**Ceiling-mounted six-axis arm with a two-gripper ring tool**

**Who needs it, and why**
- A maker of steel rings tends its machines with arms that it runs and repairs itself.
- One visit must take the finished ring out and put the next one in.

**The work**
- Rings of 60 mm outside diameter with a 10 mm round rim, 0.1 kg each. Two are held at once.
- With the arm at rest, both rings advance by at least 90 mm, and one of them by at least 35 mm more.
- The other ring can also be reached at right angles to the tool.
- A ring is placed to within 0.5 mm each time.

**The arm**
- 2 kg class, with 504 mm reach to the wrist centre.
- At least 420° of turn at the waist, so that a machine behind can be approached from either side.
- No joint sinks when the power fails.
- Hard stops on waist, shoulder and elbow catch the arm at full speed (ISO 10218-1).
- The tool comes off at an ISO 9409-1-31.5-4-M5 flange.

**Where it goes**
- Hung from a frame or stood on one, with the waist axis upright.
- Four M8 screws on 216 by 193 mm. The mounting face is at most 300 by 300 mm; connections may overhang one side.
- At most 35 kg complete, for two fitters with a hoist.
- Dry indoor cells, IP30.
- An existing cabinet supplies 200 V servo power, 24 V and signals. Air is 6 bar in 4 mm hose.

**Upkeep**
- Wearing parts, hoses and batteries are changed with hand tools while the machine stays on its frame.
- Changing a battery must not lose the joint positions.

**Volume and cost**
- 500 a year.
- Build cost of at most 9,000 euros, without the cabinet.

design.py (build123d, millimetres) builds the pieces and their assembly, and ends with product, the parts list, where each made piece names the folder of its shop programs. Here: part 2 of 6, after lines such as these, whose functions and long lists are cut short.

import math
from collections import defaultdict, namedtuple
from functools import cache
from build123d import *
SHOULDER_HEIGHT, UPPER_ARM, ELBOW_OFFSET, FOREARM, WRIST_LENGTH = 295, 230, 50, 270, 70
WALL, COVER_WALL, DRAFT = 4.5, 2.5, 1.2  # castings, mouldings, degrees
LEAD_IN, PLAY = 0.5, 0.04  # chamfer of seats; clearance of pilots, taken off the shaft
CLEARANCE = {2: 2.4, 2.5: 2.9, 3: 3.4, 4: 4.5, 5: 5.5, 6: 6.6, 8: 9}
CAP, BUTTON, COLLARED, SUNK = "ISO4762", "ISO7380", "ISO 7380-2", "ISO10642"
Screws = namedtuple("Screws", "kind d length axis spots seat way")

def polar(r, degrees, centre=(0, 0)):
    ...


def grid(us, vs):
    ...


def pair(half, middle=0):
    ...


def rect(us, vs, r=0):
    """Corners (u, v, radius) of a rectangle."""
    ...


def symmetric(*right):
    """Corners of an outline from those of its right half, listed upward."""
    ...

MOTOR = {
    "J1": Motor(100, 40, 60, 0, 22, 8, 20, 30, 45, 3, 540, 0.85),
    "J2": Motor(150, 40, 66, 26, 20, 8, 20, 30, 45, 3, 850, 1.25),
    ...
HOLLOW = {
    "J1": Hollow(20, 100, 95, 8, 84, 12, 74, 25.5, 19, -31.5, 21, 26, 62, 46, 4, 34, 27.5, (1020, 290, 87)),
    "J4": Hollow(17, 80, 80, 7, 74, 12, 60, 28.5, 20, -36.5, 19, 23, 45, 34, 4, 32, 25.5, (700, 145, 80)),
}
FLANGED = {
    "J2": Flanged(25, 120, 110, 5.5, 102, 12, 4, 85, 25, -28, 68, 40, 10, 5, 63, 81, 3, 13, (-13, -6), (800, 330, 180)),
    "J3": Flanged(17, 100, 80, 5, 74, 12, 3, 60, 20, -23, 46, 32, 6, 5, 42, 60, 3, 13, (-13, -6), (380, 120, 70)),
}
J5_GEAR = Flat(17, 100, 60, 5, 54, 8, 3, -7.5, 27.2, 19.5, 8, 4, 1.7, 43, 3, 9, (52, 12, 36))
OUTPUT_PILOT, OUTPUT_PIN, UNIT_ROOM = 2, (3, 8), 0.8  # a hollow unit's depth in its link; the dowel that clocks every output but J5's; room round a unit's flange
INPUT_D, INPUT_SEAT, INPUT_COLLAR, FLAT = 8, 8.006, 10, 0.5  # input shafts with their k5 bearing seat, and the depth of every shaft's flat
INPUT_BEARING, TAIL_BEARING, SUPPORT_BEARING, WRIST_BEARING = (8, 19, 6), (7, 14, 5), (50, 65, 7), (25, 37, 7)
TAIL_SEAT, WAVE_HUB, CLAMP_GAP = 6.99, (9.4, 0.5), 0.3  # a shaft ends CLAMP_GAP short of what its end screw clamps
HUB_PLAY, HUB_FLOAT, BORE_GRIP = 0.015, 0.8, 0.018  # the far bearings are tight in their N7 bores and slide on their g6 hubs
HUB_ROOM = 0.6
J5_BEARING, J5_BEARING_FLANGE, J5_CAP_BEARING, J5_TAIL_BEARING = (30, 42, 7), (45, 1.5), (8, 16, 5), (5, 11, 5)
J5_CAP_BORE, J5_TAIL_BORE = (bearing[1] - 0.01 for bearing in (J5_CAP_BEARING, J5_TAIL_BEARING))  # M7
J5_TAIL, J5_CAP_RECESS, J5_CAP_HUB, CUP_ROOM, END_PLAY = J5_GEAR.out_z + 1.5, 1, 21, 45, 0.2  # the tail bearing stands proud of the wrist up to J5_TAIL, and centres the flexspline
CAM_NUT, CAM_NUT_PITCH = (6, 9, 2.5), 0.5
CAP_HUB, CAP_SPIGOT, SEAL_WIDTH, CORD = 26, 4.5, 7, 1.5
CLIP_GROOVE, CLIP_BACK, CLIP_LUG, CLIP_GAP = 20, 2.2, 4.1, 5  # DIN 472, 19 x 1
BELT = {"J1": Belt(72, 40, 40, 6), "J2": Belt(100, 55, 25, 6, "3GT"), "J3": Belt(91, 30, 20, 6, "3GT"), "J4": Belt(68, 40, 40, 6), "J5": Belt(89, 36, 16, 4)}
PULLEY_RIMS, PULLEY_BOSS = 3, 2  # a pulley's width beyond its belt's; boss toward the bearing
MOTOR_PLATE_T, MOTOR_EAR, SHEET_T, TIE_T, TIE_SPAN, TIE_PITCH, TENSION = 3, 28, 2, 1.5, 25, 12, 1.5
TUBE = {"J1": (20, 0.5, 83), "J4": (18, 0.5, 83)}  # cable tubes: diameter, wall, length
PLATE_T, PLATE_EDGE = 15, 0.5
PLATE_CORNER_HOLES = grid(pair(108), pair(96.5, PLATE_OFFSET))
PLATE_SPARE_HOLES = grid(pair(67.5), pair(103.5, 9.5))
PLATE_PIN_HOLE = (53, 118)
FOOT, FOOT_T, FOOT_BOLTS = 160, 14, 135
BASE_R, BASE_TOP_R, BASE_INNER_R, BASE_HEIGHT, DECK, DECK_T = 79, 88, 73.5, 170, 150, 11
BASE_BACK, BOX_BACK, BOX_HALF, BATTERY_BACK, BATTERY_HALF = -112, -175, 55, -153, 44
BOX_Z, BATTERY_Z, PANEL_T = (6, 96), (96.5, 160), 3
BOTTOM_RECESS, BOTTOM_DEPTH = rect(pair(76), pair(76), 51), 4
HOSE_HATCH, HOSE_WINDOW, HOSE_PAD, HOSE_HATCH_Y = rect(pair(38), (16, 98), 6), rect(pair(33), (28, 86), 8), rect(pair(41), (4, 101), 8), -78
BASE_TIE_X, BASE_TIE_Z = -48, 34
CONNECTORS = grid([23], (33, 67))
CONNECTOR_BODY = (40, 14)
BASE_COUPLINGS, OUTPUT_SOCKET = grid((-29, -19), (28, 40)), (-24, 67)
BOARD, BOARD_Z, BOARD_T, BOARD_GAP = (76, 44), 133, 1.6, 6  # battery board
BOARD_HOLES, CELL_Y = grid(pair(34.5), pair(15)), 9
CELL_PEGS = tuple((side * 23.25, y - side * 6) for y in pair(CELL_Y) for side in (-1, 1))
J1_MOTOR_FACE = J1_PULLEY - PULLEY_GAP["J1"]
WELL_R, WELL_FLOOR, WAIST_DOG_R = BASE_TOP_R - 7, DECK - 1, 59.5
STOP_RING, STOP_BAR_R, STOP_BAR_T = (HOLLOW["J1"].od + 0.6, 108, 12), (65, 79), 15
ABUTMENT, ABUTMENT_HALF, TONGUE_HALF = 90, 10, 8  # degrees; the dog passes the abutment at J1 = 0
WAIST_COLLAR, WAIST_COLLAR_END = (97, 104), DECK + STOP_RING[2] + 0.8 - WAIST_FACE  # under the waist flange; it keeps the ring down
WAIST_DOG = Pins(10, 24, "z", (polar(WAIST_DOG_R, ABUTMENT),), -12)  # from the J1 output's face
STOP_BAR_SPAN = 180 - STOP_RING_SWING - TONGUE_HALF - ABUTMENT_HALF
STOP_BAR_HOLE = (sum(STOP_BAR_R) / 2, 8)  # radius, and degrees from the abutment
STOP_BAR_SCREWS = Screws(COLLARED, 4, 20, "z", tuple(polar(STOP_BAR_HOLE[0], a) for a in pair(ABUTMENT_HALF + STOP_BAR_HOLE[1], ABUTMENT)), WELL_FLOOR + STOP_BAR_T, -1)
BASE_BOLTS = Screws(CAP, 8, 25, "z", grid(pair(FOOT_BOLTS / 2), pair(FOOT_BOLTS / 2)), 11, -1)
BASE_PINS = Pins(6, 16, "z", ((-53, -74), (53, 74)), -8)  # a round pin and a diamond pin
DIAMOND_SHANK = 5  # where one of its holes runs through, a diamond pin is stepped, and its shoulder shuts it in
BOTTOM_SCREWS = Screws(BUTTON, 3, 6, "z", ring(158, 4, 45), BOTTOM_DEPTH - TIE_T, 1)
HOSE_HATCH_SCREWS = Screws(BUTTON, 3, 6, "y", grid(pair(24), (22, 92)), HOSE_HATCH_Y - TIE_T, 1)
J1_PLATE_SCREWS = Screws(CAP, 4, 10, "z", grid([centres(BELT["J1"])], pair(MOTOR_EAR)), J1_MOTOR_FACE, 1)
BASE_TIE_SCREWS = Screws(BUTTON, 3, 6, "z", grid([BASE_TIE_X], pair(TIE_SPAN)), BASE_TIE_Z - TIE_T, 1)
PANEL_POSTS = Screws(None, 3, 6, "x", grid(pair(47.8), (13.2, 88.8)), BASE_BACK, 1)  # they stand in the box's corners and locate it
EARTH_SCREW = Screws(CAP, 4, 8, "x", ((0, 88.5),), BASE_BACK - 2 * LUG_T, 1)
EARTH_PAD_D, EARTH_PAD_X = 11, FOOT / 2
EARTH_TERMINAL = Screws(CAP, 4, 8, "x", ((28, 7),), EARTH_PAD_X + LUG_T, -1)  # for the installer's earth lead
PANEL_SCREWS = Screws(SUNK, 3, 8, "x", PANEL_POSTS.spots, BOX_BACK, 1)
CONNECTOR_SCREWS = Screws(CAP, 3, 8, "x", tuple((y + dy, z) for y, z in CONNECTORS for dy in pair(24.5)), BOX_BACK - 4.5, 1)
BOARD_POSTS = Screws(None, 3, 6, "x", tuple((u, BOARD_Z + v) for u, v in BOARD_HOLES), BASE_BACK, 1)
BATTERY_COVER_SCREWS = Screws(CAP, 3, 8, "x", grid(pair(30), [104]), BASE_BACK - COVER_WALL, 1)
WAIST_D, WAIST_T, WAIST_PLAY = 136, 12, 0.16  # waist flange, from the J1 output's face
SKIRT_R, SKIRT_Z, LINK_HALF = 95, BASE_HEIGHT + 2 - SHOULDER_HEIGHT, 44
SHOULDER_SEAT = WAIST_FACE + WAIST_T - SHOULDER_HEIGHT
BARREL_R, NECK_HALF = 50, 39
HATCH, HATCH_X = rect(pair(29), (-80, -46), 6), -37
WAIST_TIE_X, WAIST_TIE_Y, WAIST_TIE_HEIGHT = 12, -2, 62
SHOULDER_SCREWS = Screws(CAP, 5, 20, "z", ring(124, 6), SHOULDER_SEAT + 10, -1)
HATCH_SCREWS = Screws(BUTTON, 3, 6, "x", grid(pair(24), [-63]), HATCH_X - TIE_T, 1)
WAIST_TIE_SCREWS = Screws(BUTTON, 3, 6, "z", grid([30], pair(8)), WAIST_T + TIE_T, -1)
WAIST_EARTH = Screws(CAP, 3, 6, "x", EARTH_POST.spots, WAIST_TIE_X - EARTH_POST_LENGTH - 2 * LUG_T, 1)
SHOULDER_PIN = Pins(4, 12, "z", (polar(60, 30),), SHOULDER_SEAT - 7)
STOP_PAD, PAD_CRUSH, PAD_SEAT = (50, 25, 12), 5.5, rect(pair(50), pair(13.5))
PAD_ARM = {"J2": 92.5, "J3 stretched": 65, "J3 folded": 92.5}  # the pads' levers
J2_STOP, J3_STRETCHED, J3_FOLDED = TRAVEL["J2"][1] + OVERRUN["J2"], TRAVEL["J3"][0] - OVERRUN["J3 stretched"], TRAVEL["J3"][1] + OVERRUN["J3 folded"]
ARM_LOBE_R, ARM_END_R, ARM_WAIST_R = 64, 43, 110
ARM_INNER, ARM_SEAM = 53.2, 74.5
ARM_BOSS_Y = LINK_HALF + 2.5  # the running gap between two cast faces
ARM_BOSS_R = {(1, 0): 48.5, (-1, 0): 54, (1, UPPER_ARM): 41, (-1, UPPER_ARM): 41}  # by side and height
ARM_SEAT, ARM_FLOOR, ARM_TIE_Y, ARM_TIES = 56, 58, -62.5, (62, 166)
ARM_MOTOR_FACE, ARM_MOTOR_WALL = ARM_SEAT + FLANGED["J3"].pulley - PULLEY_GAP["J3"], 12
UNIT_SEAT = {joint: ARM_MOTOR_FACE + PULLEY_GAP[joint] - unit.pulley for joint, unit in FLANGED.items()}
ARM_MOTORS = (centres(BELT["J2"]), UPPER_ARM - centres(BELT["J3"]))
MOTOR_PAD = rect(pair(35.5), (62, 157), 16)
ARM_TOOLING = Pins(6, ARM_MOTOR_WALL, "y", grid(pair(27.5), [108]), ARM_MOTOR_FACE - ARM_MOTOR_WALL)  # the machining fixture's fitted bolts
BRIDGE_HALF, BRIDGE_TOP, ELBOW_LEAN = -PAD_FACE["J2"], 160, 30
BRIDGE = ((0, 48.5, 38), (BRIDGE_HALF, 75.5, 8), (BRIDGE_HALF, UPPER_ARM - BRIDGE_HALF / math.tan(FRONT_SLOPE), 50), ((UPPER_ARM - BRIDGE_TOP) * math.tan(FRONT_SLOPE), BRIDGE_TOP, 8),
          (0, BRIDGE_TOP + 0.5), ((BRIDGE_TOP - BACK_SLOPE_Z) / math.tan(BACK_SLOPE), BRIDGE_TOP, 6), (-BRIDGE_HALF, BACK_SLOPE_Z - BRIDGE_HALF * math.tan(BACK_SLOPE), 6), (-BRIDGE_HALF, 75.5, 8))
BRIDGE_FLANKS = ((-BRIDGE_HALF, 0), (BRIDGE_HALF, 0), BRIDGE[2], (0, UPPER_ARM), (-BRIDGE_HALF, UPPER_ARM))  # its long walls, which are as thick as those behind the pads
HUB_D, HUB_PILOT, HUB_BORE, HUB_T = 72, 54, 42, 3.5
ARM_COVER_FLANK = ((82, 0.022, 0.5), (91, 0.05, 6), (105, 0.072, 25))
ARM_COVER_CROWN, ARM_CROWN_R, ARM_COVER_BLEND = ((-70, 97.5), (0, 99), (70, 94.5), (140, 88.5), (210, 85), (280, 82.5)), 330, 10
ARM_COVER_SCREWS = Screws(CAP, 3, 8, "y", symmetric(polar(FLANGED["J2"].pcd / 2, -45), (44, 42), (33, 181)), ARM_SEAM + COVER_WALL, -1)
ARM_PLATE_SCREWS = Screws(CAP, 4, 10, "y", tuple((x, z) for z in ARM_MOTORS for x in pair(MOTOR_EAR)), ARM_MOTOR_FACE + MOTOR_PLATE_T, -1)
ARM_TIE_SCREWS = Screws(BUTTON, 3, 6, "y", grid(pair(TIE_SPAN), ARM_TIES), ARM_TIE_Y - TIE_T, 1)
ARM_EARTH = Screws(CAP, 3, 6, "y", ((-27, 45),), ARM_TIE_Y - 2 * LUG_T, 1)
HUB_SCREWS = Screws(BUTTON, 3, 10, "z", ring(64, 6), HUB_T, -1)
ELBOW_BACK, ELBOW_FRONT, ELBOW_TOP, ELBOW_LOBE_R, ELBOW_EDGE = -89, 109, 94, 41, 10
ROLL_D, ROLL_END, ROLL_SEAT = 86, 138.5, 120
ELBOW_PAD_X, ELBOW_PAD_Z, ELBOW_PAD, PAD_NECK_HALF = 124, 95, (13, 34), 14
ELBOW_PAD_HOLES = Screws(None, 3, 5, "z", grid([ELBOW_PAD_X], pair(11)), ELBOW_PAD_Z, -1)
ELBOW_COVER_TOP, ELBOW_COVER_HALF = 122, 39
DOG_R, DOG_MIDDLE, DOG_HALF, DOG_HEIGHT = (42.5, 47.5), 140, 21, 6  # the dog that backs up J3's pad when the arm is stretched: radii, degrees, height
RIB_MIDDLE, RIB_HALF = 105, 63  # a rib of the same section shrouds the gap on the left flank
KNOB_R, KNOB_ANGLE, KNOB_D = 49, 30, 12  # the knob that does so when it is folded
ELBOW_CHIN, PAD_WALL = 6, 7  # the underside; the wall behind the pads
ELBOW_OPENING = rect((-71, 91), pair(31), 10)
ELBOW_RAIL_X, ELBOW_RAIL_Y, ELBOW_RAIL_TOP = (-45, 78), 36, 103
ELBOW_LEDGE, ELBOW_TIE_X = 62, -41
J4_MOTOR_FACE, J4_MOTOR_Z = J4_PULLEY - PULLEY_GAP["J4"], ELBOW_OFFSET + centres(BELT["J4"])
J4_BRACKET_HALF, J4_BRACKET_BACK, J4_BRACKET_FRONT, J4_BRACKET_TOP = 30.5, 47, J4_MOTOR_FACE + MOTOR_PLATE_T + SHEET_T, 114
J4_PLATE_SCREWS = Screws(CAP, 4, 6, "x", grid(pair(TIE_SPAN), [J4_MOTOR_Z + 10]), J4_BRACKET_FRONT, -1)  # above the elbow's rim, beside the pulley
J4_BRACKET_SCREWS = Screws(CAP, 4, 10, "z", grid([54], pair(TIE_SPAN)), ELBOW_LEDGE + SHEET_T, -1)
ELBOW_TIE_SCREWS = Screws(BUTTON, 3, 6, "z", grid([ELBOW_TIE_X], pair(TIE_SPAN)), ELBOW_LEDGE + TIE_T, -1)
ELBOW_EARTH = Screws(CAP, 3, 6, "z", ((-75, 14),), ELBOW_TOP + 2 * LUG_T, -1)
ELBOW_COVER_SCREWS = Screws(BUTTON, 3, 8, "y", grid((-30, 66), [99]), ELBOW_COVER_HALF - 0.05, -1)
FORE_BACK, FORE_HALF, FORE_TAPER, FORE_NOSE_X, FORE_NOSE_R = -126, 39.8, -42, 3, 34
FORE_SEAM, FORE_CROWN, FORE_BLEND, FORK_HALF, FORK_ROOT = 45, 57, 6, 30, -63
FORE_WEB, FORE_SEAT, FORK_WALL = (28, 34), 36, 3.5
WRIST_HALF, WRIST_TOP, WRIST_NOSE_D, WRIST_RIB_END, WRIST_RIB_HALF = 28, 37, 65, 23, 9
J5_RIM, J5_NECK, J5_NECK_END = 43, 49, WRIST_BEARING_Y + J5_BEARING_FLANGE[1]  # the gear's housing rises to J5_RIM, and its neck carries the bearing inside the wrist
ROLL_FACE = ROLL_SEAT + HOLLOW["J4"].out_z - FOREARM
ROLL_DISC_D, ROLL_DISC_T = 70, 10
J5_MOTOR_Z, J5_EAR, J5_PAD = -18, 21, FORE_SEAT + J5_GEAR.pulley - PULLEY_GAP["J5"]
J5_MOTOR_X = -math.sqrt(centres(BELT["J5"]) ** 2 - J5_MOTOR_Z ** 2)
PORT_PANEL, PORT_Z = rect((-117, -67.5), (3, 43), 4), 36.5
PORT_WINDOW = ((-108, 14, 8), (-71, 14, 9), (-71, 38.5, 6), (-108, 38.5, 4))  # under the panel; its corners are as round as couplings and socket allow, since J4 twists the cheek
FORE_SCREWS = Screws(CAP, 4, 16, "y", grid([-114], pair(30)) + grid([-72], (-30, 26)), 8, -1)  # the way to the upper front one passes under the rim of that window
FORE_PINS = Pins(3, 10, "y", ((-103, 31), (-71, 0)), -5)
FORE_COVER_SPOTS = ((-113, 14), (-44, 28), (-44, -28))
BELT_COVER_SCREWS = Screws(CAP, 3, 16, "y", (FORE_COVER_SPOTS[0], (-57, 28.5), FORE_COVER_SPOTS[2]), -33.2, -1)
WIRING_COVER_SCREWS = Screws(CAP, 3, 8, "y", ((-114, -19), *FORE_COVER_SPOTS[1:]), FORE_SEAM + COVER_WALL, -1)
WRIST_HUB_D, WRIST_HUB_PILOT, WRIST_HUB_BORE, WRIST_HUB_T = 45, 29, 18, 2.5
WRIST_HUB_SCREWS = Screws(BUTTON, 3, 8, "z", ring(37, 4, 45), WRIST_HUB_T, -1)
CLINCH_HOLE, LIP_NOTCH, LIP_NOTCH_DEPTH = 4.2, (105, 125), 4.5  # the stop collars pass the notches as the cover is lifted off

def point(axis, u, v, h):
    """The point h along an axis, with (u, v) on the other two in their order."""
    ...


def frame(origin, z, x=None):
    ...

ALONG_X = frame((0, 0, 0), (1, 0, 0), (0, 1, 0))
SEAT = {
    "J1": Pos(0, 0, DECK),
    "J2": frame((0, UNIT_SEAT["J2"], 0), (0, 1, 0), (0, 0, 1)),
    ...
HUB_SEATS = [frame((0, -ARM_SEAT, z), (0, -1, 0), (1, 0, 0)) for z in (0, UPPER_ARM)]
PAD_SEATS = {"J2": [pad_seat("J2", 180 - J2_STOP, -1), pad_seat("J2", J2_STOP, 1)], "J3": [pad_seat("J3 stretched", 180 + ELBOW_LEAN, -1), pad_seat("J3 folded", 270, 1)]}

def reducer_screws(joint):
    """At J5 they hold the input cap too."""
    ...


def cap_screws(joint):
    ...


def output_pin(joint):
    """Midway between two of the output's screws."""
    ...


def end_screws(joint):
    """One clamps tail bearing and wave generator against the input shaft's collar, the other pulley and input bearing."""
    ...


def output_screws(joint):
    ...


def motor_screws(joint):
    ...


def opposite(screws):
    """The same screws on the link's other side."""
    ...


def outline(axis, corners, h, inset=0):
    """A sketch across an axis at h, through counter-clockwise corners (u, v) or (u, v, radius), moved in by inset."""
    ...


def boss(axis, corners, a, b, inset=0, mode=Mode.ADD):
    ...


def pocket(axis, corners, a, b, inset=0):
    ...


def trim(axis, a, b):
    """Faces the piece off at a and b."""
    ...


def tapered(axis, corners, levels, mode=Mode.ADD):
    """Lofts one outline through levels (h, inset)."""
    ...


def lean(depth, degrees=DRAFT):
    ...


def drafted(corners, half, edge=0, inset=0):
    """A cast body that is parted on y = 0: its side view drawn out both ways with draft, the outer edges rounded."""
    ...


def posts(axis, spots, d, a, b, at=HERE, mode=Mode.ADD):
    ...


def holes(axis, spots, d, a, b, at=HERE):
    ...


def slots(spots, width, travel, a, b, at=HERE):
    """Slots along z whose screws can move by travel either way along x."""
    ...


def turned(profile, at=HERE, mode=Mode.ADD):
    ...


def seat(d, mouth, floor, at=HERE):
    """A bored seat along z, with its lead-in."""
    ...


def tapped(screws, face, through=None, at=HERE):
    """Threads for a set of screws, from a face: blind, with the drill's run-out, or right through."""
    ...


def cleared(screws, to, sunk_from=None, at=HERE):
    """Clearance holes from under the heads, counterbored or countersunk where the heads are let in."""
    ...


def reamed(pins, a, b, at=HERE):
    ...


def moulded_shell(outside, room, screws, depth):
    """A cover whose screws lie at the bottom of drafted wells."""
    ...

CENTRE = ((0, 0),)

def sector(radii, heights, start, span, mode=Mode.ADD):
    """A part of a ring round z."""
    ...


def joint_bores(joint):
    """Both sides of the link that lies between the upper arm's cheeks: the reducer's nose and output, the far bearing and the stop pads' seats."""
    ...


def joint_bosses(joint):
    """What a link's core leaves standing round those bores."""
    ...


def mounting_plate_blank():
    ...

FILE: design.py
def make_mounting_plate():
    with BuildPart() as plate:
        add(mounting_plate_blank())
        chamfer(plate.edges().filter_by(Plane.XY), PLATE_EDGE)
        holes("z", PLATE_CORNER_HOLES + PLATE_SPARE_HOLES, 8.5, -PLATE_T, 0)
        holes("z", PLATE_CORNER_HOLES, 13.5, -8.5, 0)
        holes("z", [PLATE_PIN_HOLE], BASE_PINS.d, -PLATE_T, 0)
        tapped(BASE_BOLTS, 0, -PLATE_T)
        for pin, d in zip(BASE_PINS.spots, (BASE_PINS.d, DIAMOND_SHANK)):
            holes("z", [pin], d, -PLATE_T, 0)
    return plate.part


@cache
def base_outside():
    """Like every casting's outside, it runs on past the faces that are machined."""
    column = ((0, 5), (BASE_R, 5), (BASE_R, 112, 60), (BASE_TOP_R, 150, 40), (BASE_TOP_R, BASE_HEIGHT + 6), (0, BASE_HEIGHT + 6))
    box = ((BASE_BACK - 9, 3), (-30, 3), (-30, BATTERY_Z[1] + 5), (-85, BATTERY_Z[1] + 5), (-99, BATTERY_Z[1] + 1.5), (BASE_BACK - 9, BATTERY_Z[1] + 1.5))
    with BuildPart() as body:
        add(drafted(rect(pair(FOOT / 2 + 2), (-8, FOOT_T + 1)), FOOT / 2))
        boss("z", symmetric((FOOT / 2, -FOOT / 2, 13), (FOOT / 2 + lean(FOOT / 2), 0), (FOOT / 2, FOOT / 2, 13)), -9, FOOT_T + 2, mode=Mode.INTERSECT)
        chamfer([e for e in body.edges() if e.bounding_box().min.Z > FOOT_T - 2 and abs(e.center().Y) > 1], 2)
        revolve(outline("y", column, 0), Axis.Z)
        tapered("y", HOSE_PAD, [(HOSE_HATCH_SCREWS.seat, 0), (-40, -lean(40))])
        add(drafted(box, BOX_HALF + 1, 3))
    return body.part


@cache
def base_room():
    with BuildPart() as room:
        revolve(outline("y", ((0, -8), (BASE_INNER_R, -8), (BASE_INNER_R, DECK - DECK_T, 5), (0, DECK - DECK_T)), 0), Axis.Z)
        boss("x", rect(pair(BOX_HALF - WALL), (10, DECK + 5), 5), BASE_BACK + 11, -BASE_TOP_R + 4)
        pocket("z", BOTTOM_RECESS, 0, FOOT_T, -3)
        posts("z", CENTRE, 2 * BASE_INNER_R, -1, FOOT_T + 1)
        boss("x", rect(pair(BOX_HALF - WALL), (FOOT_T + 1, DECK - DECK_T - 2), 5), -BASE_TOP_R - 2, -40)
        boss("x", rect(pair(47), (19, 83), 6), BASE_BACK - 8, BASE_BACK + 12)  # behind the connector box
        boss("x", rect(pair(24), (101, 146), 6), BASE_BACK - 8, BASE_BACK + 12)  # behind the battery board
        boss("y", HOSE_WINDOW, HOSE_HATCH_Y - 4, -55)
        for x, y in J1_PLATE_SCREWS.spots:
            pocket("z", rect((x - 6.5, BASE_R), pair(6.5, y), 6), J1_MOTOR_FACE + MOTOR_PLATE_T + 1.5, DECK)
        holes("z", J1_PLATE_SCREWS.spots, 12, J1_MOTOR_FACE + MOTOR_PLATE_T, DECK)
        for x, y in BASE_TIE_SCREWS.spots:
            pocket("z", rect(pair(5, x), sorted((0.8 * y, 3 * y)), 4), BASE_TIE_Z + 1.5, BASE_TIE_Z + 9)
        holes("z", BASE_TIE_SCREWS.spots, 9, BASE_TIE_Z, BASE_TIE_Z + 2)
    return room.part


def base_well():
    """The room above the deck in which the waist flange turns."""
    with BuildPart() as well:
        revolve(outline("y", ((0, WELL_FLOOR), (WELL_R, WELL_FLOOR, 2), (WELL_R, BASE_HEIGHT + 8), (0, BASE_HEIGHT + 8)), 0), Axis.Z)
        holes("z", CENTRE, STOP_RING[1], WELL_FLOOR, DECK)
        sector((STOP_BAR_R[0] + 1, BASE_TOP_R), (WELL_FLOOR, WELL_FLOOR + STOP_BAR_T), ABUTMENT - ABUTMENT_HALF, 2 * ABUTMENT_HALF, Mode.SUBTRACT)
    return well.part


def make_base():
    with BuildPart() as base:
        add(base_outside())
        trim("z", 0, BASE_HEIGHT)
        trim("x", BASE_BACK, FOOT)
        add([base_room(), base_well()], mode=Mode.SUBTRACT)
        seat(HOLLOW["J1"].body, DECK, DECK - DECK_T - 1)
        tapped(reducer_screws("J1"), 0, -DECK_T, SEAT["J1"])
        pocket("z", BOTTOM_RECESS, 0, BOTTOM_DEPTH)
        tapped(BOTTOM_SCREWS, BOTTOM_DEPTH)
        pocket("y", HOSE_HATCH, HOSE_HATCH_Y - 3, HOSE_HATCH_Y)
        tapped(HOSE_HATCH_SCREWS, HOSE_HATCH_Y)
        cleared(BASE_BOLTS, 0, FOOT_T + 1)
        reamed(BASE_PINS, 0, BASE_PINS.length / 2 + 1)
        tapped(J1_PLATE_SCREWS, J1_MOTOR_FACE + MOTOR_PLATE_T)
        tapped(BASE_TIE_SCREWS, BASE_TIE_Z)
        for screws in (PANEL_POSTS, BOARD_POSTS, BATTERY_COVER_SCREWS, EARTH_SCREW):
            tapped(screws, BASE_BACK)
        tapped(STOP_BAR_SCREWS, WELL_FLOOR)
        holes("x", EARTH_TERMINAL.spots, EARTH_PAD_D, EARTH_PAD_X, FOOT)
        tapped(EARTH_TERMINAL, EARTH_PAD_X)
    return base.part


def make_stop_ring():  # greased; it lies on the deck and turns round the J1 reducer's flange
    bore, outside, t = STOP_RING
    with BuildPart() as stop:
        posts("z", CENTRE, outside, 0, t)
        sector((bore / 2, STOP_BAR_R[1]), (0, t), 180 - TONGUE_HALF, 2 * TONGUE_HALF)
        fillet([edge for edge in stop.edges().filter_by(Axis.Z) if edge.center().X < 0], 2)
        holes("z", CENTRE, bore, 0, t)
    return stop.part


def make_stop_bar():  # urethane rubber, 95 Shore A
    with BuildPart() as bar:
        sector(STOP_BAR_R, pair(STOP_BAR_T / 2), ABUTMENT_HALF, STOP_BAR_SPAN)
        holes("z", [polar(STOP_BAR_HOLE[0], ABUTMENT_HALF + STOP_BAR_HOLE[1])], CLEARANCE[STOP_BAR_SCREWS.d], *pair(STOP_BAR_T / 2))
    return bar.part


def make_bottom_cover():
    with BuildPart() as cover:
        boss("z", BOTTOM_RECESS, BOTTOM_SCREWS.seat, BOTTOM_DEPTH, 0.5)
        cleared(BOTTOM_SCREWS, BOTTOM_DEPTH)
    return cover.part


def make_hose_hatch():
    with BuildPart() as hatch:
        boss("y", HOSE_HATCH, HOSE_HATCH_SCREWS.seat, HOSE_HATCH_Y, 0.4)
        cleared(HOSE_HATCH_SCREWS, HOSE_HATCH_Y)
    return hatch.part


BOX_SECTION = rect(pair(BOX_HALF), BOX_Z, 5)
BOX_TAPER = lean(BOX_BACK + PANEL_T - BASE_BACK)


def make_connector_box():
    with BuildPart() as box:
        for inset, mode in ((0, Mode.ADD), (COVER_WALL, Mode.SUBTRACT)):
            tapered("x", BOX_SECTION, [(BASE_BACK, inset), (BOX_BACK + PANEL_T, inset + BOX_TAPER)], mode)
    return box.part


def make_connector_panel():
    inner = BOX_BACK + PANEL_T
    with BuildPart() as panel:
        boss("x", BOX_SECTION, BOX_BACK, inner, BOX_TAPER)
        for y, z in CONNECTORS:
            pocket("x", rect(pair(CONNECTOR_BODY[0] / 2, y), pair(CONNECTOR_BODY[1] / 2, z), 2), BOX_BACK, inner, -0.3)
        tapped(CONNECTOR_SCREWS, BOX_BACK, inner)
        holes("x", BASE_COUPLINGS, 8, BOX_BACK, inner)  # M8 x 1
        holes("x", [OUTPUT_SOCKET], 12, BOX_BACK, inner)  # M12 x 1
        cleared(PANEL_SCREWS, inner)
    return panel.part


def battery_cover_body(wall):
    half, back, rim = BATTERY_HALF - wall, BATTERY_BACK + wall, BASE_BACK + wall
    with BuildPart() as body:
        tapered("x", rect(pair(BATTERY_HALF), BATTERY_Z), [(rim, wall), (BATTERY_BACK - 2, wall + 1.2)])
        bow = ((rim + 1, -half - 1), (rim + 1, half + 1), (back + 6, half + 1), (back - 5.5, 0, 165), (back + 6, -half - 1))
        boss("z", bow, 0, BASE_HEIGHT, mode=Mode.INTERSECT)
        fillet([e for e in body.edges() if e.center().X < rim - 1 and not (e.length > 40 and abs(e.center().Y) < half - 2 and e.geom_type == GeomType.LINE)], 5.5 - wall)
    return body.part


def make_battery_cover():
    with BuildPart() as cover:
        moulded_shell(battery_cover_body(0), battery_cover_body(COVER_WALL), BATTERY_COVER_SCREWS, 42)
    return cover.part


def make_battery_board():
    with BuildPart() as board:
        boss("z", rect(pair(BOARD[0] / 2), pair(BOARD[1] / 2)), 0, BOARD_T)
        holes("z", BOARD_HOLES, 3.2, 0, BOARD_T)
        holes("z", CELL_PEGS, 2.65, 0, BOARD_T)
    return board.part


def make_motor_plate():  # J1, J2 and J3; the slots tension the belt
    motor = MOTOR["J1"]
    half = motor.frame / 2 + 0.5
    with BuildPart() as plate:
        boss("z", symmetric((7, -MOTOR_EAR - 6, 4), (half, -half - 1, 4), (half, half + 1, 4), (7, MOTOR_EAR + 6, 4)), 0, MOTOR_PLATE_T)
        holes("z", CENTRE, motor.pilot + 0.3, 0, MOTOR_PLATE_T)
        cleared(motor_screws("J1"), 0)
        slots(grid([0], pair(MOTOR_EAR)), CLEARANCE[4], TENSION, 0, MOTOR_PLATE_T)
    return plate.part


def make_tie_bar():  # the wires are tied between its inner slots, and the hoses beside them
    with BuildPart() as bar:
        boss("z", rect(pair(TIE_SPAN + 4.5), pair(5.5), 3), 0, TIE_T)
        slots(grid([0], pair(TIE_PITCH / 2) + pair(1.5 * TIE_PITCH)), 3, 1.5, 0, TIE_T, Rot(Z=90))
        holes("z", grid(pair(TIE_SPAN), [0]), CLEARANCE[3], 0, TIE_T)
    return bar.part


def make_cable_tube(joint):  # bonded square in a jig; keeps the harness off the spinning input shaft
    d, wall, length = TUBE[joint]
    with BuildPart() as tube:
        posts("z", CENTRE, d, -length, 0)
        holes("z", CENTRE, d - 2 * wall, -length, 0)
    return tube.part


def make_waist_tube():
    return make_cable_tube("J1")


def make_roll_tube():
    return make_cable_tube("J4")


# ================================================================ shoulder
WAIST_PROFILE = [(TUBE["J1"][0] + 0.1, WAIST_T, LEAD_IN), (TUBE["J1"][0] + 0.1, 2.5), (32, 2.5), (32, 0), (HOLLOW["J1"].out_d, 0), (HOLLOW["J1"].out_d, -OUTPUT_PILOT, LEAD_IN),
                 (WAIST_COLLAR[0], -OUTPUT_PILOT), (WAIST_COLLAR[0], WAIST_COLLAR_END), (WAIST_COLLAR[1], WAIST_COLLAR_END), (WAIST_COLLAR[1], -OUTPUT_PILOT),
                 (WAIST_D - WAIST_PLAY, -OUTPUT_PILOT, LEAD_IN), (WAIST_D - WAIST_PLAY, WAIST_T, 1)]


def make_waist_flange():
    with BuildPart() as flange:
        turned(WAIST_PROFILE)
        cleared(output_screws("J1"), 0, HOLLOW["J1"].out_z + WAIST_T, Pos(0, 0, -HOLLOW["J1"].out_z))
        tapped(SHOULDER_SCREWS, WAIST_T, -OUTPUT_PILOT)
        tapped(WAIST_TIE_SCREWS, WAIST_T)
        for pin in (output_pin("J1"), SHOULDER_PIN, WAIST_DOG):
            reamed(pin, -OUTPUT_PILOT, WAIST_T)
    return flange.part


WAIST_TIE_HALF, WAIST_TIE_TOE = 19, 34

def make_waist_bracket():  # holds the wires, and beside them the hoses, above J1
    x, top = WAIST_TIE_X, WAIST_T + WAIST_TIE_HEIGHT
    with BuildPart() as bracket:
        boss("y", ((x, WAIST_T, 2 * TIE_T), (WAIST_TIE_TOE, WAIST_T), (WAIST_TIE_TOE, WAIST_T + TIE_T), (x + TIE_T, WAIST_T + TIE_T, TIE_T), (x + TIE_T, top), (x, top)), *pair(WAIST_TIE_HALF))
        for k in (-1, 0, 1):
            pocket("x", rect(pair(2, WAIST_TIE_Y + k * TIE_PITCH), (top - 11, top - 4), 1.5), x, x + TIE_T)
        cleared(WAIST_TIE_SCREWS, WAIST_T)
        holes("x", WAIST_EARTH.spots, CLINCH_HOLE, x, x + TIE_T)
    return bracket.part


def lobe(r, waist_half, waist_r, way):
    """Corners that lead from a straight waist round a lobe at the origin, which points down (-1) or up (1)."""
    a = math.acos((waist_half + waist_r) / (r + waist_r))
    rise, turn = (r + waist_r) * math.sin(a) - waist_r * math.tan(a / 2), (180 + 2 * math.degrees(a)) / 3
    around = [(*polar(r / math.cos(math.radians(turn / 2)), 270 + k * turn), r) for k in (-1, 0, 1)]
    return tuple((-way * u, -way * v, radius) for u, v, radius in [(-waist_half, rise, waist_r), *around, (waist_half, rise, waist_r)])


NECK = (*lobe(BARREL_R, NECK_HALF, 20, 1), (-NECK_HALF, -130, 15), (NECK_HALF, -130, 15))
PAD_RAMPS = symmetric((71, -103), (71, -98.5), (NECK_HALF - 3, -98.5 + lean(74 - NECK_HALF, J2_STOP - 90)))  # the pads' seats are milled into them


@cache
def shoulder_outside():
    skirt = ((0, SKIRT_Z - 8), (SKIRT_R, SKIRT_Z - 8), (SKIRT_R, -110, 4), (80, -101, 10), (55, -90, 10), (0, -86))
    with BuildPart() as body:
        revolve(outline("y", skirt, 0), Axis.Z)
        add(drafted(NECK, LINK_HALF, 8))
        add(drafted(PAD_RAMPS, STOP_PAD[0] / 2 + 2))
    return body.part


@cache
def shoulder_room():
    with BuildPart() as room:
        add(drafted(NECK, LINK_HALF - WALL - 0.5, 4, WALL))
        trim("z", SHOULDER_SEAT - 3, BARREL_R)
        joint_bosses("J2")
        pocket("x", HATCH, -NECK_HALF, HATCH_X + 6, -2)
        boss("x", rect(pair(18), (-76, -50), 5), -NECK_HALF - 4, -20)
        revolve(outline("y", ((0, SKIRT_Z - 8), (50, SKIRT_Z - 8), (50, -96, 4), (0, -94)), 0), Axis.Z)
        revolve(outline("y", ((72, SKIRT_Z - 8), (SKIRT_R - 6, SKIRT_Z - 8), (SKIRT_R - 6, -113, 3), (72, -103.5, 3)), 0), Axis.Z)
    return room.part


def make_shoulder():
    with BuildPart() as shoulder:
        add(shoulder_outside())
        trim("z", SKIRT_Z, 2 * BARREL_R)
        add(shoulder_room(), mode=Mode.SUBTRACT)
        seat(WAIST_D, SKIRT_Z, SHOULDER_SEAT)
        cleared(SHOULDER_SCREWS, SHOULDER_SEAT, -85)
        reamed(SHOULDER_PIN, SHOULDER_SEAT, SHOULDER_SEAT + 6.5)
        joint_bores("J2")
        pocket("x", HATCH, -NECK_HALF - 1, HATCH_X)
        tapped(HATCH_SCREWS, HATCH_X, HATCH_X + 6)
    return shoulder.part


def make_shoulder_hatch():
    with BuildPart() as hatch:
        boss("x", HATCH, HATCH_SCREWS.seat, HATCH_X, 0.4)
        cleared(HATCH_SCREWS, HATCH_X)
    return hatch.part


# ================================================================ upper arm
CHEEK = (*lobe(ARM_LOBE_R, ARM_END_R, ARM_WAIST_R, -1), (ARM_END_R, UPPER_ARM + ARM_END_R, ARM_END_R), (-ARM_END_R, UPPER_ARM + ARM_END_R, ARM_END_R))


def fork_gap(half):
    """The gap between the cheeks opens from the parting on x = 0."""
    pocket("z", symmetric((0, -half), (70, -half - lean(70)), (70, half + lean(70)), (0, half)), -70, UPPER_ARM + 50)


def stop_lug():
    """Outline of the lug inside the right cheek, whose flanks the elbow's dog and knob meet once a pad is crushed."""
    stretched = DOG_MIDDLE + DOG_HALF + 90 - J3_STRETCHED + math.degrees(PAD_CRUSH / PAD_ARM["J3 stretched"])
    folded = KNOB_ANGLE + 90 - J3_FOLDED - math.degrees(PAD_CRUSH / PAD_ARM["J3 folded"] + math.asin(KNOB_D / 2 / KNOB_R))
    elbow = (0, UPPER_ARM)
    return (elbow, *(polar(KNOB_R + 7, a, elbow) for a in (stretched, 270, folded)))


@cache
def upper_arm_outside():
    with BuildPart() as body:
        boss("y", CHEEK, *pair(ARM_SEAM + 6))
        fork_gap(ARM_INNER)
        for (side, z), r in ARM_BOSS_R.items():
            posts("y", [(0, z)], 2 * r, 0, side * ARM_FLOOR)
        boss("y", stop_lug(), -ARM_FLOOR, 0)
        fork_gap(ARM_BOSS_Y)
        tapered("y", BRIDGE, [(-ARM_SEAT, -3.5), (-ARM_INNER + 3, 0), (ARM_INNER - 3, 0), (ARM_SEAT, -3.5)])
    return body.part


@cache
def upper_arm_room():
    with BuildPart() as room:
        boss("y", BRIDGE, -ARM_FLOOR - 1, ARM_MOTOR_FACE - ARM_MOTOR_WALL, WALL)
        boss("y", BRIDGE_FLANKS, *pair(ARM_SEAM), PAD_WALL, Mode.INTERSECT)
        for side in (-1, 1):
            boss("y", CHEEK, side * ARM_FLOOR, side * (ARM_SEAM + 8), WALL)
            holes("y", ARM_COVER_SCREWS.spots[1:-1], 12, side * ARM_FLOOR, side * (ARM_SEAM + 8))
        for x, z in ARM_COVER_SCREWS.spots[::5]:
            slots([(5, 0)], 10, 5, ARM_FLOOR, ARM_SEAM + 8, frame((x, 0, z), (0, -1, 0), (x, 0, z)))
        holes("y", CENTRE, 2 * ARM_LOBE_R + 4, ARM_FLOOR, UNIT_SEAT["J2"] + 1.5)
        pocket("y", MOTOR_PAD, ARM_FLOOR, ARM_MOTOR_FACE)
        boss("y", rect(pair(21.5), (ARM_MOTORS[0] - 22, ARM_MOTORS[1] + 22), 6), 0, ARM_MOTOR_FACE + 1)
        holes("y", ARM_TIE_SCREWS.spots + ARM_EARTH.spots, 9, -ARM_FLOOR + 2, ARM_TIE_Y)
    return room.part


def make_upper_arm():
    with BuildPart() as arm:
        add(upper_arm_outside())
        trim("y", *pair(ARM_SEAM))
        add(upper_arm_room(), mode=Mode.SUBTRACT)
        through = ARM_BOSS_Y - ARM_SEAT - 0.3
        for joint, y in UNIT_SEAT.items():
            holes("z", CENTRE, FLANGED[joint].od + UNIT_ROOM, 0, ARM_SEAM - y, SEAT[joint])
            seat(FLANGED[joint].body, 0, through + ARM_SEAT - y, SEAT[joint])
            tapped(reducer_screws(joint), 0, through, SEAT[joint])
        for place in HUB_SEATS:
            holes("z", CENTRE, HUB_D + 2, 0, ARM_FLOOR - ARM_SEAT, place)
            seat(HUB_PILOT, 0, through, place)
            tapped(HUB_SCREWS, 0, through, place)
        tapped(ARM_PLATE_SCREWS, ARM_MOTOR_FACE)
        reamed(ARM_TOOLING, ARM_TOOLING.start, ARM_MOTOR_FACE)
        tapped(ARM_TIE_SCREWS, ARM_TIE_Y)
        tapped(ARM_EARTH, ARM_TIE_Y)
        tapped(ARM_COVER_SCREWS, ARM_SEAM)
        tapped(opposite(ARM_COVER_SCREWS), -ARM_SEAM)
    return arm.part


def arm_cover_body(wall):
    sections = [outline("y", CHEEK, ARM_SEAM - wall, wall).outer_wire()]
    for (y, fall, inset), (down, inward) in zip(ARM_COVER_FLANK, ((0.4, 1), (0.88, 0.5), (1, 0.4))):
        slope = Matrix([[1, 0, 0, 0], [0, 1, -fall, 0], [0, 0, 1, 0]])
        sections.append(outline("y", CHEEK, y - down * wall, inset + inward * wall).outer_wire().transform_geometry(slope))
    half = ARM_LOBE_R + 6
    drop, bows = half ** 2 / (2 * ARM_CROWN_R), []
    for z, y in ARM_COVER_CROWN:
        left, right = (-half, y - wall - drop, z), (half, y - wall - drop, z)
        under = Wire.make_polygon([right, (half, ARM_FLOOR, z), (-half, ARM_FLOOR, z), left], close=False)
        bows.append(Face(Wire([Edge.make_three_point_arc(left, (0, y - wall, z), right), *under.edges()])))
    with BuildPart() as body:
        add(Solid.make_loft(sections, ruled=True))
        loft(bows, mode=Mode.INTERSECT)
        crown = body.faces().filter_by_position(Axis.Y, ARM_SEAM + 6, 2 * ARM_SEAM).sort_by(SortBy.AREA)[-1]
        fillet(crown.edges(), ARM_COVER_BLEND - wall)
    return body.part


def make_arm_cover():
    with BuildPart() as cover:
        moulded_shell(arm_cover_body(0), arm_cover_body(COVER_WALL), ARM_COVER_SCREWS, 25)
    return cover.part


def hub_profile(d, t, pilot, bore, reach, bearing):
    """A hollow hub: its flange stands on z = 0, and its shoulder stays clear of the bearing, which starts reach below."""
    step, end = HUB_FLOAT - reach, -reach - bearing[2]
    return [(bore, t, 2), (bore, end, 1.5), (bearing[0] - HUB_PLAY, end, LEAD_IN), (bearing[0] - HUB_PLAY, step),
            (pilot - HUB_ROOM, step, 0.3), (pilot - HUB_ROOM, 0), (d, 0, LEAD_IN), (d, t, LEAD_IN)]


SUPPORT_HUB_PROFILE = hub_profile(HUB_D, HUB_T, HUB_PILOT, HUB_BORE, ARM_SEAT - LINK_HALF, SUPPORT_BEARING)
WRIST_HUB_PROFILE = hub_profile(WRIST_HUB_D, WRIST_HUB_T, WRIST_HUB_PILOT, WRIST_HUB_BORE, FORE_SEAT - WRIST_HALF, WRIST_BEARING)


def make_support_hub():  # far side of J2 and J3
    with BuildPart() as hub:
        turned(SUPPORT_HUB_PROFILE)
        holes("z", HUB_SCREWS.spots, HUB_SCREWS.d + HUB_ROOM, 0, HUB_T)
    return hub.part


def make_wrist_hub():  # far side of J5
    with BuildPart() as hub:
        turned(WRIST_HUB_PROFILE)
        holes("z", WRIST_HUB_SCREWS.spots, WRIST_HUB_SCREWS.d + HUB_ROOM, 0, WRIST_HUB_T)
    return hub.part


def bearing_span(joint):
    """Where the bearing in the input cap starts and ends; the shaft's tail runs in a second one in the reducer's output."""
    end = FLANGED[joint].pulley - PULLEY_BOSS
    return end - INPUT_BEARING[2], end


def cap_grooves(joint):
    """The O-ring's and the circlip's groove: diameter, start and width."""
    unit = FLANGED[joint]
    return (unit.cup - 2.4, unit.flange - 3, 2), (CLIP_GROOVE, bearing_span(joint)[0] - 1.1, 1.1)


def cap_profile(joint):
    unit, end = FLANGED[joint], bearing_span(joint)[1]
    low, spigot, top = unit.wave[1] + 0.5, unit.flange - CAP_SPIGOT, unit.flange + unit.cap
    hub = [(CAP_HUB, top), (CAP_HUB, end + 1, LEAD_IN)] if end + 1 > top else []
    return [(INPUT_BEARING[1] - 2.5, end + 1), (INPUT_BEARING[1] - 2.5, end), (INPUT_BEARING[1], end), (INPUT_BEARING[1], low, 0.3), (CAP_HUB, low, LEAD_IN), (CAP_HUB, spigot),
            (unit.cup - PLAY, spigot, LEAD_IN), (unit.cup - PLAY, unit.flange), (unit.cap_d, unit.flange), (unit.cap_d, top, LEAD_IN), *hub]


def make_input_cap(joint):  # a lip seal keeps the grease in
    unit, (outer, inner) = FLANGED[joint], cap_grooves(joint)
    with BuildPart() as cap:
        turned(cap_profile(joint))
        turned([(outer[0], outer[1]), (unit.cup, outer[1]), (unit.cup, outer[1] + outer[2]), (outer[0], outer[1] + outer[2])], mode=Mode.SUBTRACT)
        holes("z", CENTRE, inner[0], inner[1], inner[1] + inner[2])
        cleared(cap_screws(joint), unit.flange)
    return cap.part


def make_j2_input_cap():
    return make_input_cap("J2")


def make_j3_input_cap():
    return make_input_cap("J3")


J5_SPAN = pair(J5_CAP_BEARING[2] / 2, J5_GEAR.flange + J5_CAP_RECESS + J5_CAP_BEARING[2] / 2)  # of the bearing in the cap
J5_CAP_PROFILE = [(J5_CAP_BEARING[1] - 2.5, J5_SPAN[1] + 1), (J5_CAP_BEARING[1] - 2.5, J5_SPAN[1]), (J5_CAP_BORE, J5_SPAN[1]), (J5_CAP_BORE, J5_SPAN[0], 0.3),
                  (CUP_ROOM, J5_SPAN[0]), (CUP_ROOM, J5_GEAR.flange), (J5_GEAR.od - 0.02, J5_GEAR.flange, 0.3), (J5_GEAR.od - 0.02, J5_GEAR.flange + J5_GEAR.cap),
                  (J5_CAP_HUB, J5_GEAR.flange + J5_GEAR.cap), (J5_CAP_HUB, J5_SPAN[1] + 1, LEAD_IN)]


def make_j5_input_cap():  # centred in the same bore as the circular spline; liquid gasket and the sealed bearings keep the grease in
    with BuildPart() as cap:
        turned(J5_CAP_PROFILE)
        cleared(reducer_screws("J5"), J5_GEAR.flange)
    return cap.part


def shaft_flat(d, a, b):
    pocket("z", rect((d / 2 - FLAT, d), pair(d)), a, b)


def d_bore(d, a, b):
    """A bore with a flat toward x, for a shaft with one."""
    with BuildSketch(Plane.XY.offset(a)) as bore:
        Circle(d / 2)
        with Locations((d - FLAT, 0)):
            Rectangle(d, d, mode=Mode.SUBTRACT)
    extrude(bore.sketch, amount=b - a, mode=Mode.SUBTRACT)


def shaft_profile(joint):
    unit, (start, end), (tail, top) = FLANGED[joint], bearing_span(joint), (s.seat + s.way * CLAMP_GAP for s in end_screws(joint))
    return [(0, top), (0, tail), (TAIL_SEAT, tail, 0.3), (TAIL_SEAT, unit.wave[0]), (INPUT_D, unit.wave[0], 0.3), (INPUT_D, unit.wave[1]), (INPUT_COLLAR, unit.wave[1], 0.3), (INPUT_COLLAR, start),
            (INPUT_SEAT, start), (INPUT_SEAT, end), (INPUT_D, end + 1), (INPUT_D, top, 0.3)]


def make_input_shaft(joint="J2"):  # J2 and J3
    unit = FLANGED[joint]
    with BuildPart() as shaft:
        turned(shaft_profile(joint))
        shaft_flat(INPUT_D, *unit.wave)
        shaft_flat(INPUT_D, unit.pulley - 1, unit.pulley + 10)
        for screw in end_screws(joint):
            tapped(screw, screw.seat)
    return shaft.part


J5_END_SCREW = Screws(COLLARED, 3, 6, "z", CENTRE, J5_GEAR.pulley + BELT["J5"].width + PULLEY_RIMS, -1)
J5_THREAD = (J5_TAIL + END_PLAY, 1.2)  # its run-out lies inside the wave generator
J5_SHAFT_PROFILE = [(0, J5_END_SCREW.seat - CLAMP_GAP), (0, J5_TAIL - J5_TAIL_BEARING[2]), (J5_TAIL_BEARING[0] - 0.01, J5_TAIL - J5_TAIL_BEARING[2], LEAD_IN), (J5_TAIL_BEARING[0] - 0.01, J5_THREAD[0]),
                    (CAM_NUT[0], J5_THREAD[0], 0.2), (CAM_NUT[0], J5_THREAD[1]), (INPUT_D, J5_THREAD[1], 0.3), (INPUT_D, J5_GEAR.flange), (INPUT_COLLAR, J5_GEAR.flange), (INPUT_COLLAR, J5_SPAN[0]),
                    (INPUT_SEAT, J5_SPAN[0]), (INPUT_SEAT, J5_SPAN[1] - 1), (INPUT_D, J5_SPAN[1]), (INPUT_D, J5_END_SCREW.seat - CLAMP_GAP, 0.3)]


def make_j5_input_shaft():  # a nut clamps the wave generator against its collar, and an end screw the pulley and the cap's bearing
    with BuildPart() as shaft:
        turned(J5_SHAFT_PROFILE)
        shaft_flat(INPUT_D, 0, J5_GEAR.flange)
        shaft_flat(INPUT_D, J5_SPAN[1], J5_END_SCREW.seat)
        tapped(J5_END_SCREW, J5_END_SCREW.seat)
    return shaft.part


# ================================================================ elbow
LOBE_CORNER = lean(ELBOW_LOBE_R, 45 - ELBOW_LEAN / 2)
ELBOW_SIDE = ((ELBOW_FRONT, ELBOW_CHIN, 12), (ELBOW_FRONT, ELBOW_TOP + 3, 12), (ELBOW_BACK - 3, ELBOW_TOP + 3, 12), (-LOBE_CORNER - lean(ELBOW_LOBE_R + 34, ELBOW_LEAN), 34, 60),
              (-LOBE_CORNER, -ELBOW_LOBE_R, ELBOW_LOBE_R), (LOBE_CORNER, -ELBOW_LOBE_R, ELBOW_LOBE_R), (LOBE_CORNER + lean(ELBOW_LOBE_R + ELBOW_CHIN, ELBOW_LEAN), ELBOW_CHIN, 25))
ROLL_AXIS = ((0, ELBOW_OFFSET),)
ELBOW_PAD_OUTLINE = tuple((ELBOW_PAD_X + u, v, r) for u, v, r in symmetric((ELBOW_PAD[0] / 2 - 0.4, -ELBOW_PAD[1] / 2, 6), (ELBOW_PAD[0] / 2, 0, 0), (ELBOW_PAD[0] / 2 - 0.4, ELBOW_PAD[1] / 2, 6)))
ELBOW_LEDGES = [rect(pair(7, x), sorted((0.8 * y, 1.8 * y)), 4) for x, y in J4_BRACKET_SCREWS.spots + ELBOW_TIE_SCREWS.spots]


def ledge_face(screws):
    return rect(pair(14, screws.spots[0][0]), pair(J4_BRACKET_HALF + 0.2), 6.5)


def flank_rib(middle, half, side):
    """A curved rib round J3."""
    a = math.radians(half)
    inner, outer = ([(*polar(r, middle - half), 1.5), (*polar(r / math.cos(a), middle), r - 2.3 / math.tan(a)), (*polar(r, middle + half), 1.5)] for r in DOG_R)
    tapered("y", outer + inner[::-1], [(side * (LINK_HALF - 4), 0), (side * (LINK_HALF + DOG_HEIGHT), 0.3)])


@cache
def elbow_outside():
    with BuildPart() as body:
        add(drafted(ELBOW_SIDE, LINK_HALF, ELBOW_EDGE))
        turned([(0, 90), (ROLL_D, 90), (ROLL_D, ROLL_END - 4), (ROLL_D - 4.5, ROLL_END + 5), (0, ROLL_END + 5)], Pos(0, 0, ELBOW_OFFSET) * ALONG_X)
        tapered("z", ELBOW_PAD_OUTLINE, [(ELBOW_PAD_Z - 11, -3.5), (ELBOW_PAD_Z + 4, 1.2)])
        add(drafted(rect((ELBOW_FRONT - 8, ELBOW_PAD_X), (ELBOW_PAD_Z - 11, ELBOW_TOP - 0.4)), PAD_NECK_HALF, 2))
        flank_rib(DOG_MIDDLE, DOG_HALF, -1)
        flank_rib(RIB_MIDDLE, RIB_HALF, 1)
        knob = Pos(point("y", *polar(KNOB_R, KNOB_ANGLE), -LINK_HALF)) * Rot(X=90)
        revolve(knob * outline("y", ((0, -4), (KNOB_D / 2 + 0.3, -4), (KNOB_D / 2 - 0.1, DOG_HEIGHT + 1, 3), (0, DOG_HEIGHT + 1)), 0), Axis.Z.located(knob))
    return body.part


@cache
def elbow_room():
    with BuildPart() as room:
        add(drafted(ELBOW_SIDE, LINK_HALF - WALL, ELBOW_EDGE - WALL, WALL))
        trim("z", -ELBOW_LOBE_R, ELBOW_TOP - 5)
        boss("z", ELBOW_OPENING, ELBOW_TOP - 8, ELBOW_RAIL_TOP + 8)
        joint_bosses("J3")
        for ledge in ELBOW_LEDGES:
            pocket("z", ledge, ELBOW_LEDGE - 9, ELBOW_LEDGE + 1.5)
        posts("x", ROLL_AXIS, ROLL_D - 12, 95, ROLL_SEAT - 11)
        for place in PAD_SEATS["J3"]:
            extrude(place * outline("x", symmetric((17, -PAD_WALL, 6), (34, 6)), -LINK_HALF), amount=2 * LINK_HALF, mode=Mode.SUBTRACT)
    return room.part


def make_elbow():
    unit = HOLLOW["J4"]
    with BuildPart() as elbow:
        add(elbow_outside())
        trim("x", 2 * ELBOW_BACK, ROLL_END)
        trim("z", -2 * ELBOW_LOBE_R, ELBOW_PAD_Z)
        pocket("z", rect((2 * ELBOW_BACK, ELBOW_FRONT), pair(LINK_HALF)), ELBOW_TOP, ELBOW_PAD_Z)
        boss("z", rect(ELBOW_RAIL_X, pair(ELBOW_RAIL_Y)), ELBOW_TOP, ELBOW_RAIL_TOP)
        add(elbow_room(), mode=Mode.SUBTRACT)
        joint_bores("J3")
        holes("x", ROLL_AXIS, unit.od + UNIT_ROOM, ROLL_SEAT, ROLL_END)
        seat(unit.body, 0, -12, SEAT["J4"])
        tapped(reducer_screws("J4"), 0, at=SEAT["J4"])
        tapped(ELBOW_EARTH, ELBOW_TOP, ELBOW_TOP - 6)
        tapped(ELBOW_PAD_HOLES, ELBOW_PAD_Z, ELBOW_PAD_Z - 11)
        for screws in (J4_BRACKET_SCREWS, ELBOW_TIE_SCREWS):
            pocket("z", ledge_face(screws), ELBOW_LEDGE, ELBOW_LEDGE + 2)
            tapped(screws, ELBOW_LEDGE, ELBOW_LEDGE - 9)
        tapped(ELBOW_COVER_SCREWS, ELBOW_RAIL_Y, -ELBOW_RAIL_Y)
    return elbow.part


def elbow_cover_body(wall):
    side = ((100.5, 55), (98, ELBOW_COVER_TOP, 17), (ELBOW_BACK + 2, ELBOW_COVER_TOP, 40), (ELBOW_BACK + 2, 55))
    half = ELBOW_COVER_HALF - wall
    with BuildPart() as body:
        flank = [(41, 12 + 1.25 * wall), (28 - wall / 2, 1.2 + 0.9 * wall), (24.5 - wall / 4, wall)]
        tapered("y", side, [(-y, inset) for y, inset in flank] + flank[::-1])
        boss("x", symmetric((half, ELBOW_TOP - wall / 10), (half - lean(40, 1.5), ELBOW_TOP + 40)), ELBOW_BACK - 5, ELBOW_FRONT, mode=Mode.INTERSECT)
        if wall:
            fillet([e for e in body.edges() if e.center().Z > ELBOW_TOP and e.bounding_box().size.Y < 1], wall)
    return body.part


def elbow_cover_moulding():
    with BuildPart() as cover:
        add(elbow_cover_body(0))
        add(elbow_cover_body(COVER_WALL), mode=Mode.SUBTRACT)
    return cover.part


def make_elbow_cover():
    with BuildPart() as cover:
        add(elbow_cover_moulding())
        holes("y", ELBOW_COVER_SCREWS.spots, CLEARANCE[3], *pair(LINK_HALF))
    return cover.part


J4_MOTOR_SEAT = frame((J4_MOTOR_FACE, 0, J4_MOTOR_Z), (1, 0, 0), (0, 0, 1))


def make_j4_motor_plate():
    front = J4_MOTOR_FACE + MOTOR_PLATE_T
    with BuildPart() as plate:
        boss("x", rect(pair(J4_BRACKET_HALF - 0.5), pair(22.5, J4_MOTOR_Z), 4), J4_MOTOR_FACE, front)
        holes("z", CENTRE, MOTOR["J4"].pilot + 0.3, 0, MOTOR_PLATE_T, J4_MOTOR_SEAT)
        cleared(motor_screws("J4"), 0, at=J4_MOTOR_SEAT)
        tapped(J4_PLATE_SCREWS, front, J4_MOTOR_FACE)
    return plate.part


def make_j4_motor_bracket():  # the motor plate slides in its slots to tension the belt
    front, t = J4_BRACKET_FRONT, SHEET_T
    face = frame((front - t, 0, 0), (1, 0, 0), (0, 0, 1))
    with BuildPart() as bracket:
        boss("y", ((J4_BRACKET_BACK, ELBOW_LEDGE), (front, ELBOW_LEDGE, 2 * t), (front, J4_BRACKET_TOP), (front - t, J4_BRACKET_TOP),
                   (front - t, ELBOW_LEDGE + t, t), (J4_BRACKET_BACK, ELBOW_LEDGE + t)), *pair(J4_BRACKET_HALF))
        slots([(J4_MOTOR_Z, 0)], MOTOR["J4"].shaft + 4, TENSION, 0, t, face)
        slots([(z, y) for y, z in J4_PLATE_SCREWS.spots], CLEARANCE[4], TENSION, 0, t, face)
        cleared(J4_BRACKET_SCREWS, ELBOW_LEDGE)
    return bracket.part


# ================================================================ forearm
FORE_TIP = FORE_NOSE_X + FORE_NOSE_R
FORE_SIDE = ((FORE_BACK, -FORE_HALF, 8), (FORE_TAPER, -FORE_HALF, 110), (FORE_TIP, -29.9, 33.5), (FORE_TIP, 29.9, 33.5), (FORE_TAPER, FORE_HALF, 110), (FORE_BACK, FORE_HALF, 8))
FORK = rect((FORK_ROOT, 80), pair(FORK_HALF), 10)
ROLL_SCREW_X, ROLL_SCREW_DEPTH = ROLL_SEAT - FOREARM + output_screws("J4").seat, 20
ROLL_SCREW_FACE = rect((ROLL_SCREW_X, ROLL_SCREW_X + 14), pair(25.5), 6.5)

J5_WINDOW = rect(pair(16.5, J5_MOTOR_X), pair(15, J5_MOTOR_Z), 3)
J5_PLATE = tuple((J5_MOTOR_X + u, J5_MOTOR_Z + v, r) for u, v, r in symmetric((14, -14, 3), (J5_EAR + 5, -5, 3), (J5_EAR + 5, 5, 3), (14, 14, 3)))


@cache
def forearm_outside():
    with BuildPart() as body:
        add(drafted(FORE_SIDE, FORE_SEAM + 2))
    return body.part


def forearm_room(side):
    """The room in the half on that side, with what both halves have: the cheek's tray, its boss, and the lugs at the seam."""
    with BuildPart() as room:
        tapered("y", FORE_SIDE, [(-side * 4, WALL), (side * (FORE_SEAM + 4), WALL + lean(FORE_SEAM))])
        pocket("z", FORK, *pair(50), -FORK_WALL)
        holes("y", CENTRE, J5_GEAR.od + (4 if side > 0 else 8), side * FORK_HALF, FORE_SEAT if side > 0 else -J5_RIM)
        for x, z in (WIRING_COVER_SCREWS if side > 0 else BELT_COVER_SCREWS).spots[1:]:
            pocket("y", rect(pair(5, x), pair(10, z + math.copysign(5, z)), 4.5), side * FORK_HALF, side * (FORE_SEAM + 4))
        lug = FORE_SCREWS.seat + 1 if side > 0 else -13
        for x, z in FORE_SCREWS.spots:
            pocket("y", rect(pair(9, x + math.copysign(4, x + 90)), pair(10, z + math.copysign(5, z)), 4.5), -side * 4, lug)
        holes("y", FORE_PINS.spots, 11, -side * 4, side * 9)
    return room.part


@cache
def forearm_frame_room():
    with BuildPart() as room:
        add(forearm_room(-1))
        pocket("y", rect((FORE_BACK, FORK_ROOT + 10), pair(FORE_HALF)), -FORE_WEB[0], -FORE_WEB[1] + 0.5)
        pocket("y", J5_PLATE, -FORE_WEB[0], -J5_PAD)
        boss("y", J5_WINDOW, -FORE_WEB[0] + 1, -FORE_SEAM)
        holes("y", FORE_COVER_SPOTS[:1], 10, -FORE_WEB[0], -FORE_SEAM - 4)
        holes("x", CENTRE, ROLL_DISC_D, ROLL_FACE, ROLL_FACE + ROLL_DISC_T)
    return room.part


@cache
def forearm_cheek_room():
    x, z = WIRING_COVER_SCREWS.spots[0]
    with BuildPart() as room:
        add(forearm_room(1))
        pocket("y", rect((FORE_BACK - 5, x + 5), pair(5, z), 4.5), FORE_SEAM - 10, FORE_SEAM + 4)
        pocket("z", rect((FORE_BACK, FORK_ROOT), (-5, FORE_SEAM + 5)), PORT_Z - 6, FORE_HALF)
        boss("z", PORT_WINDOW, 20, FORE_HALF + 4)
    return room.part
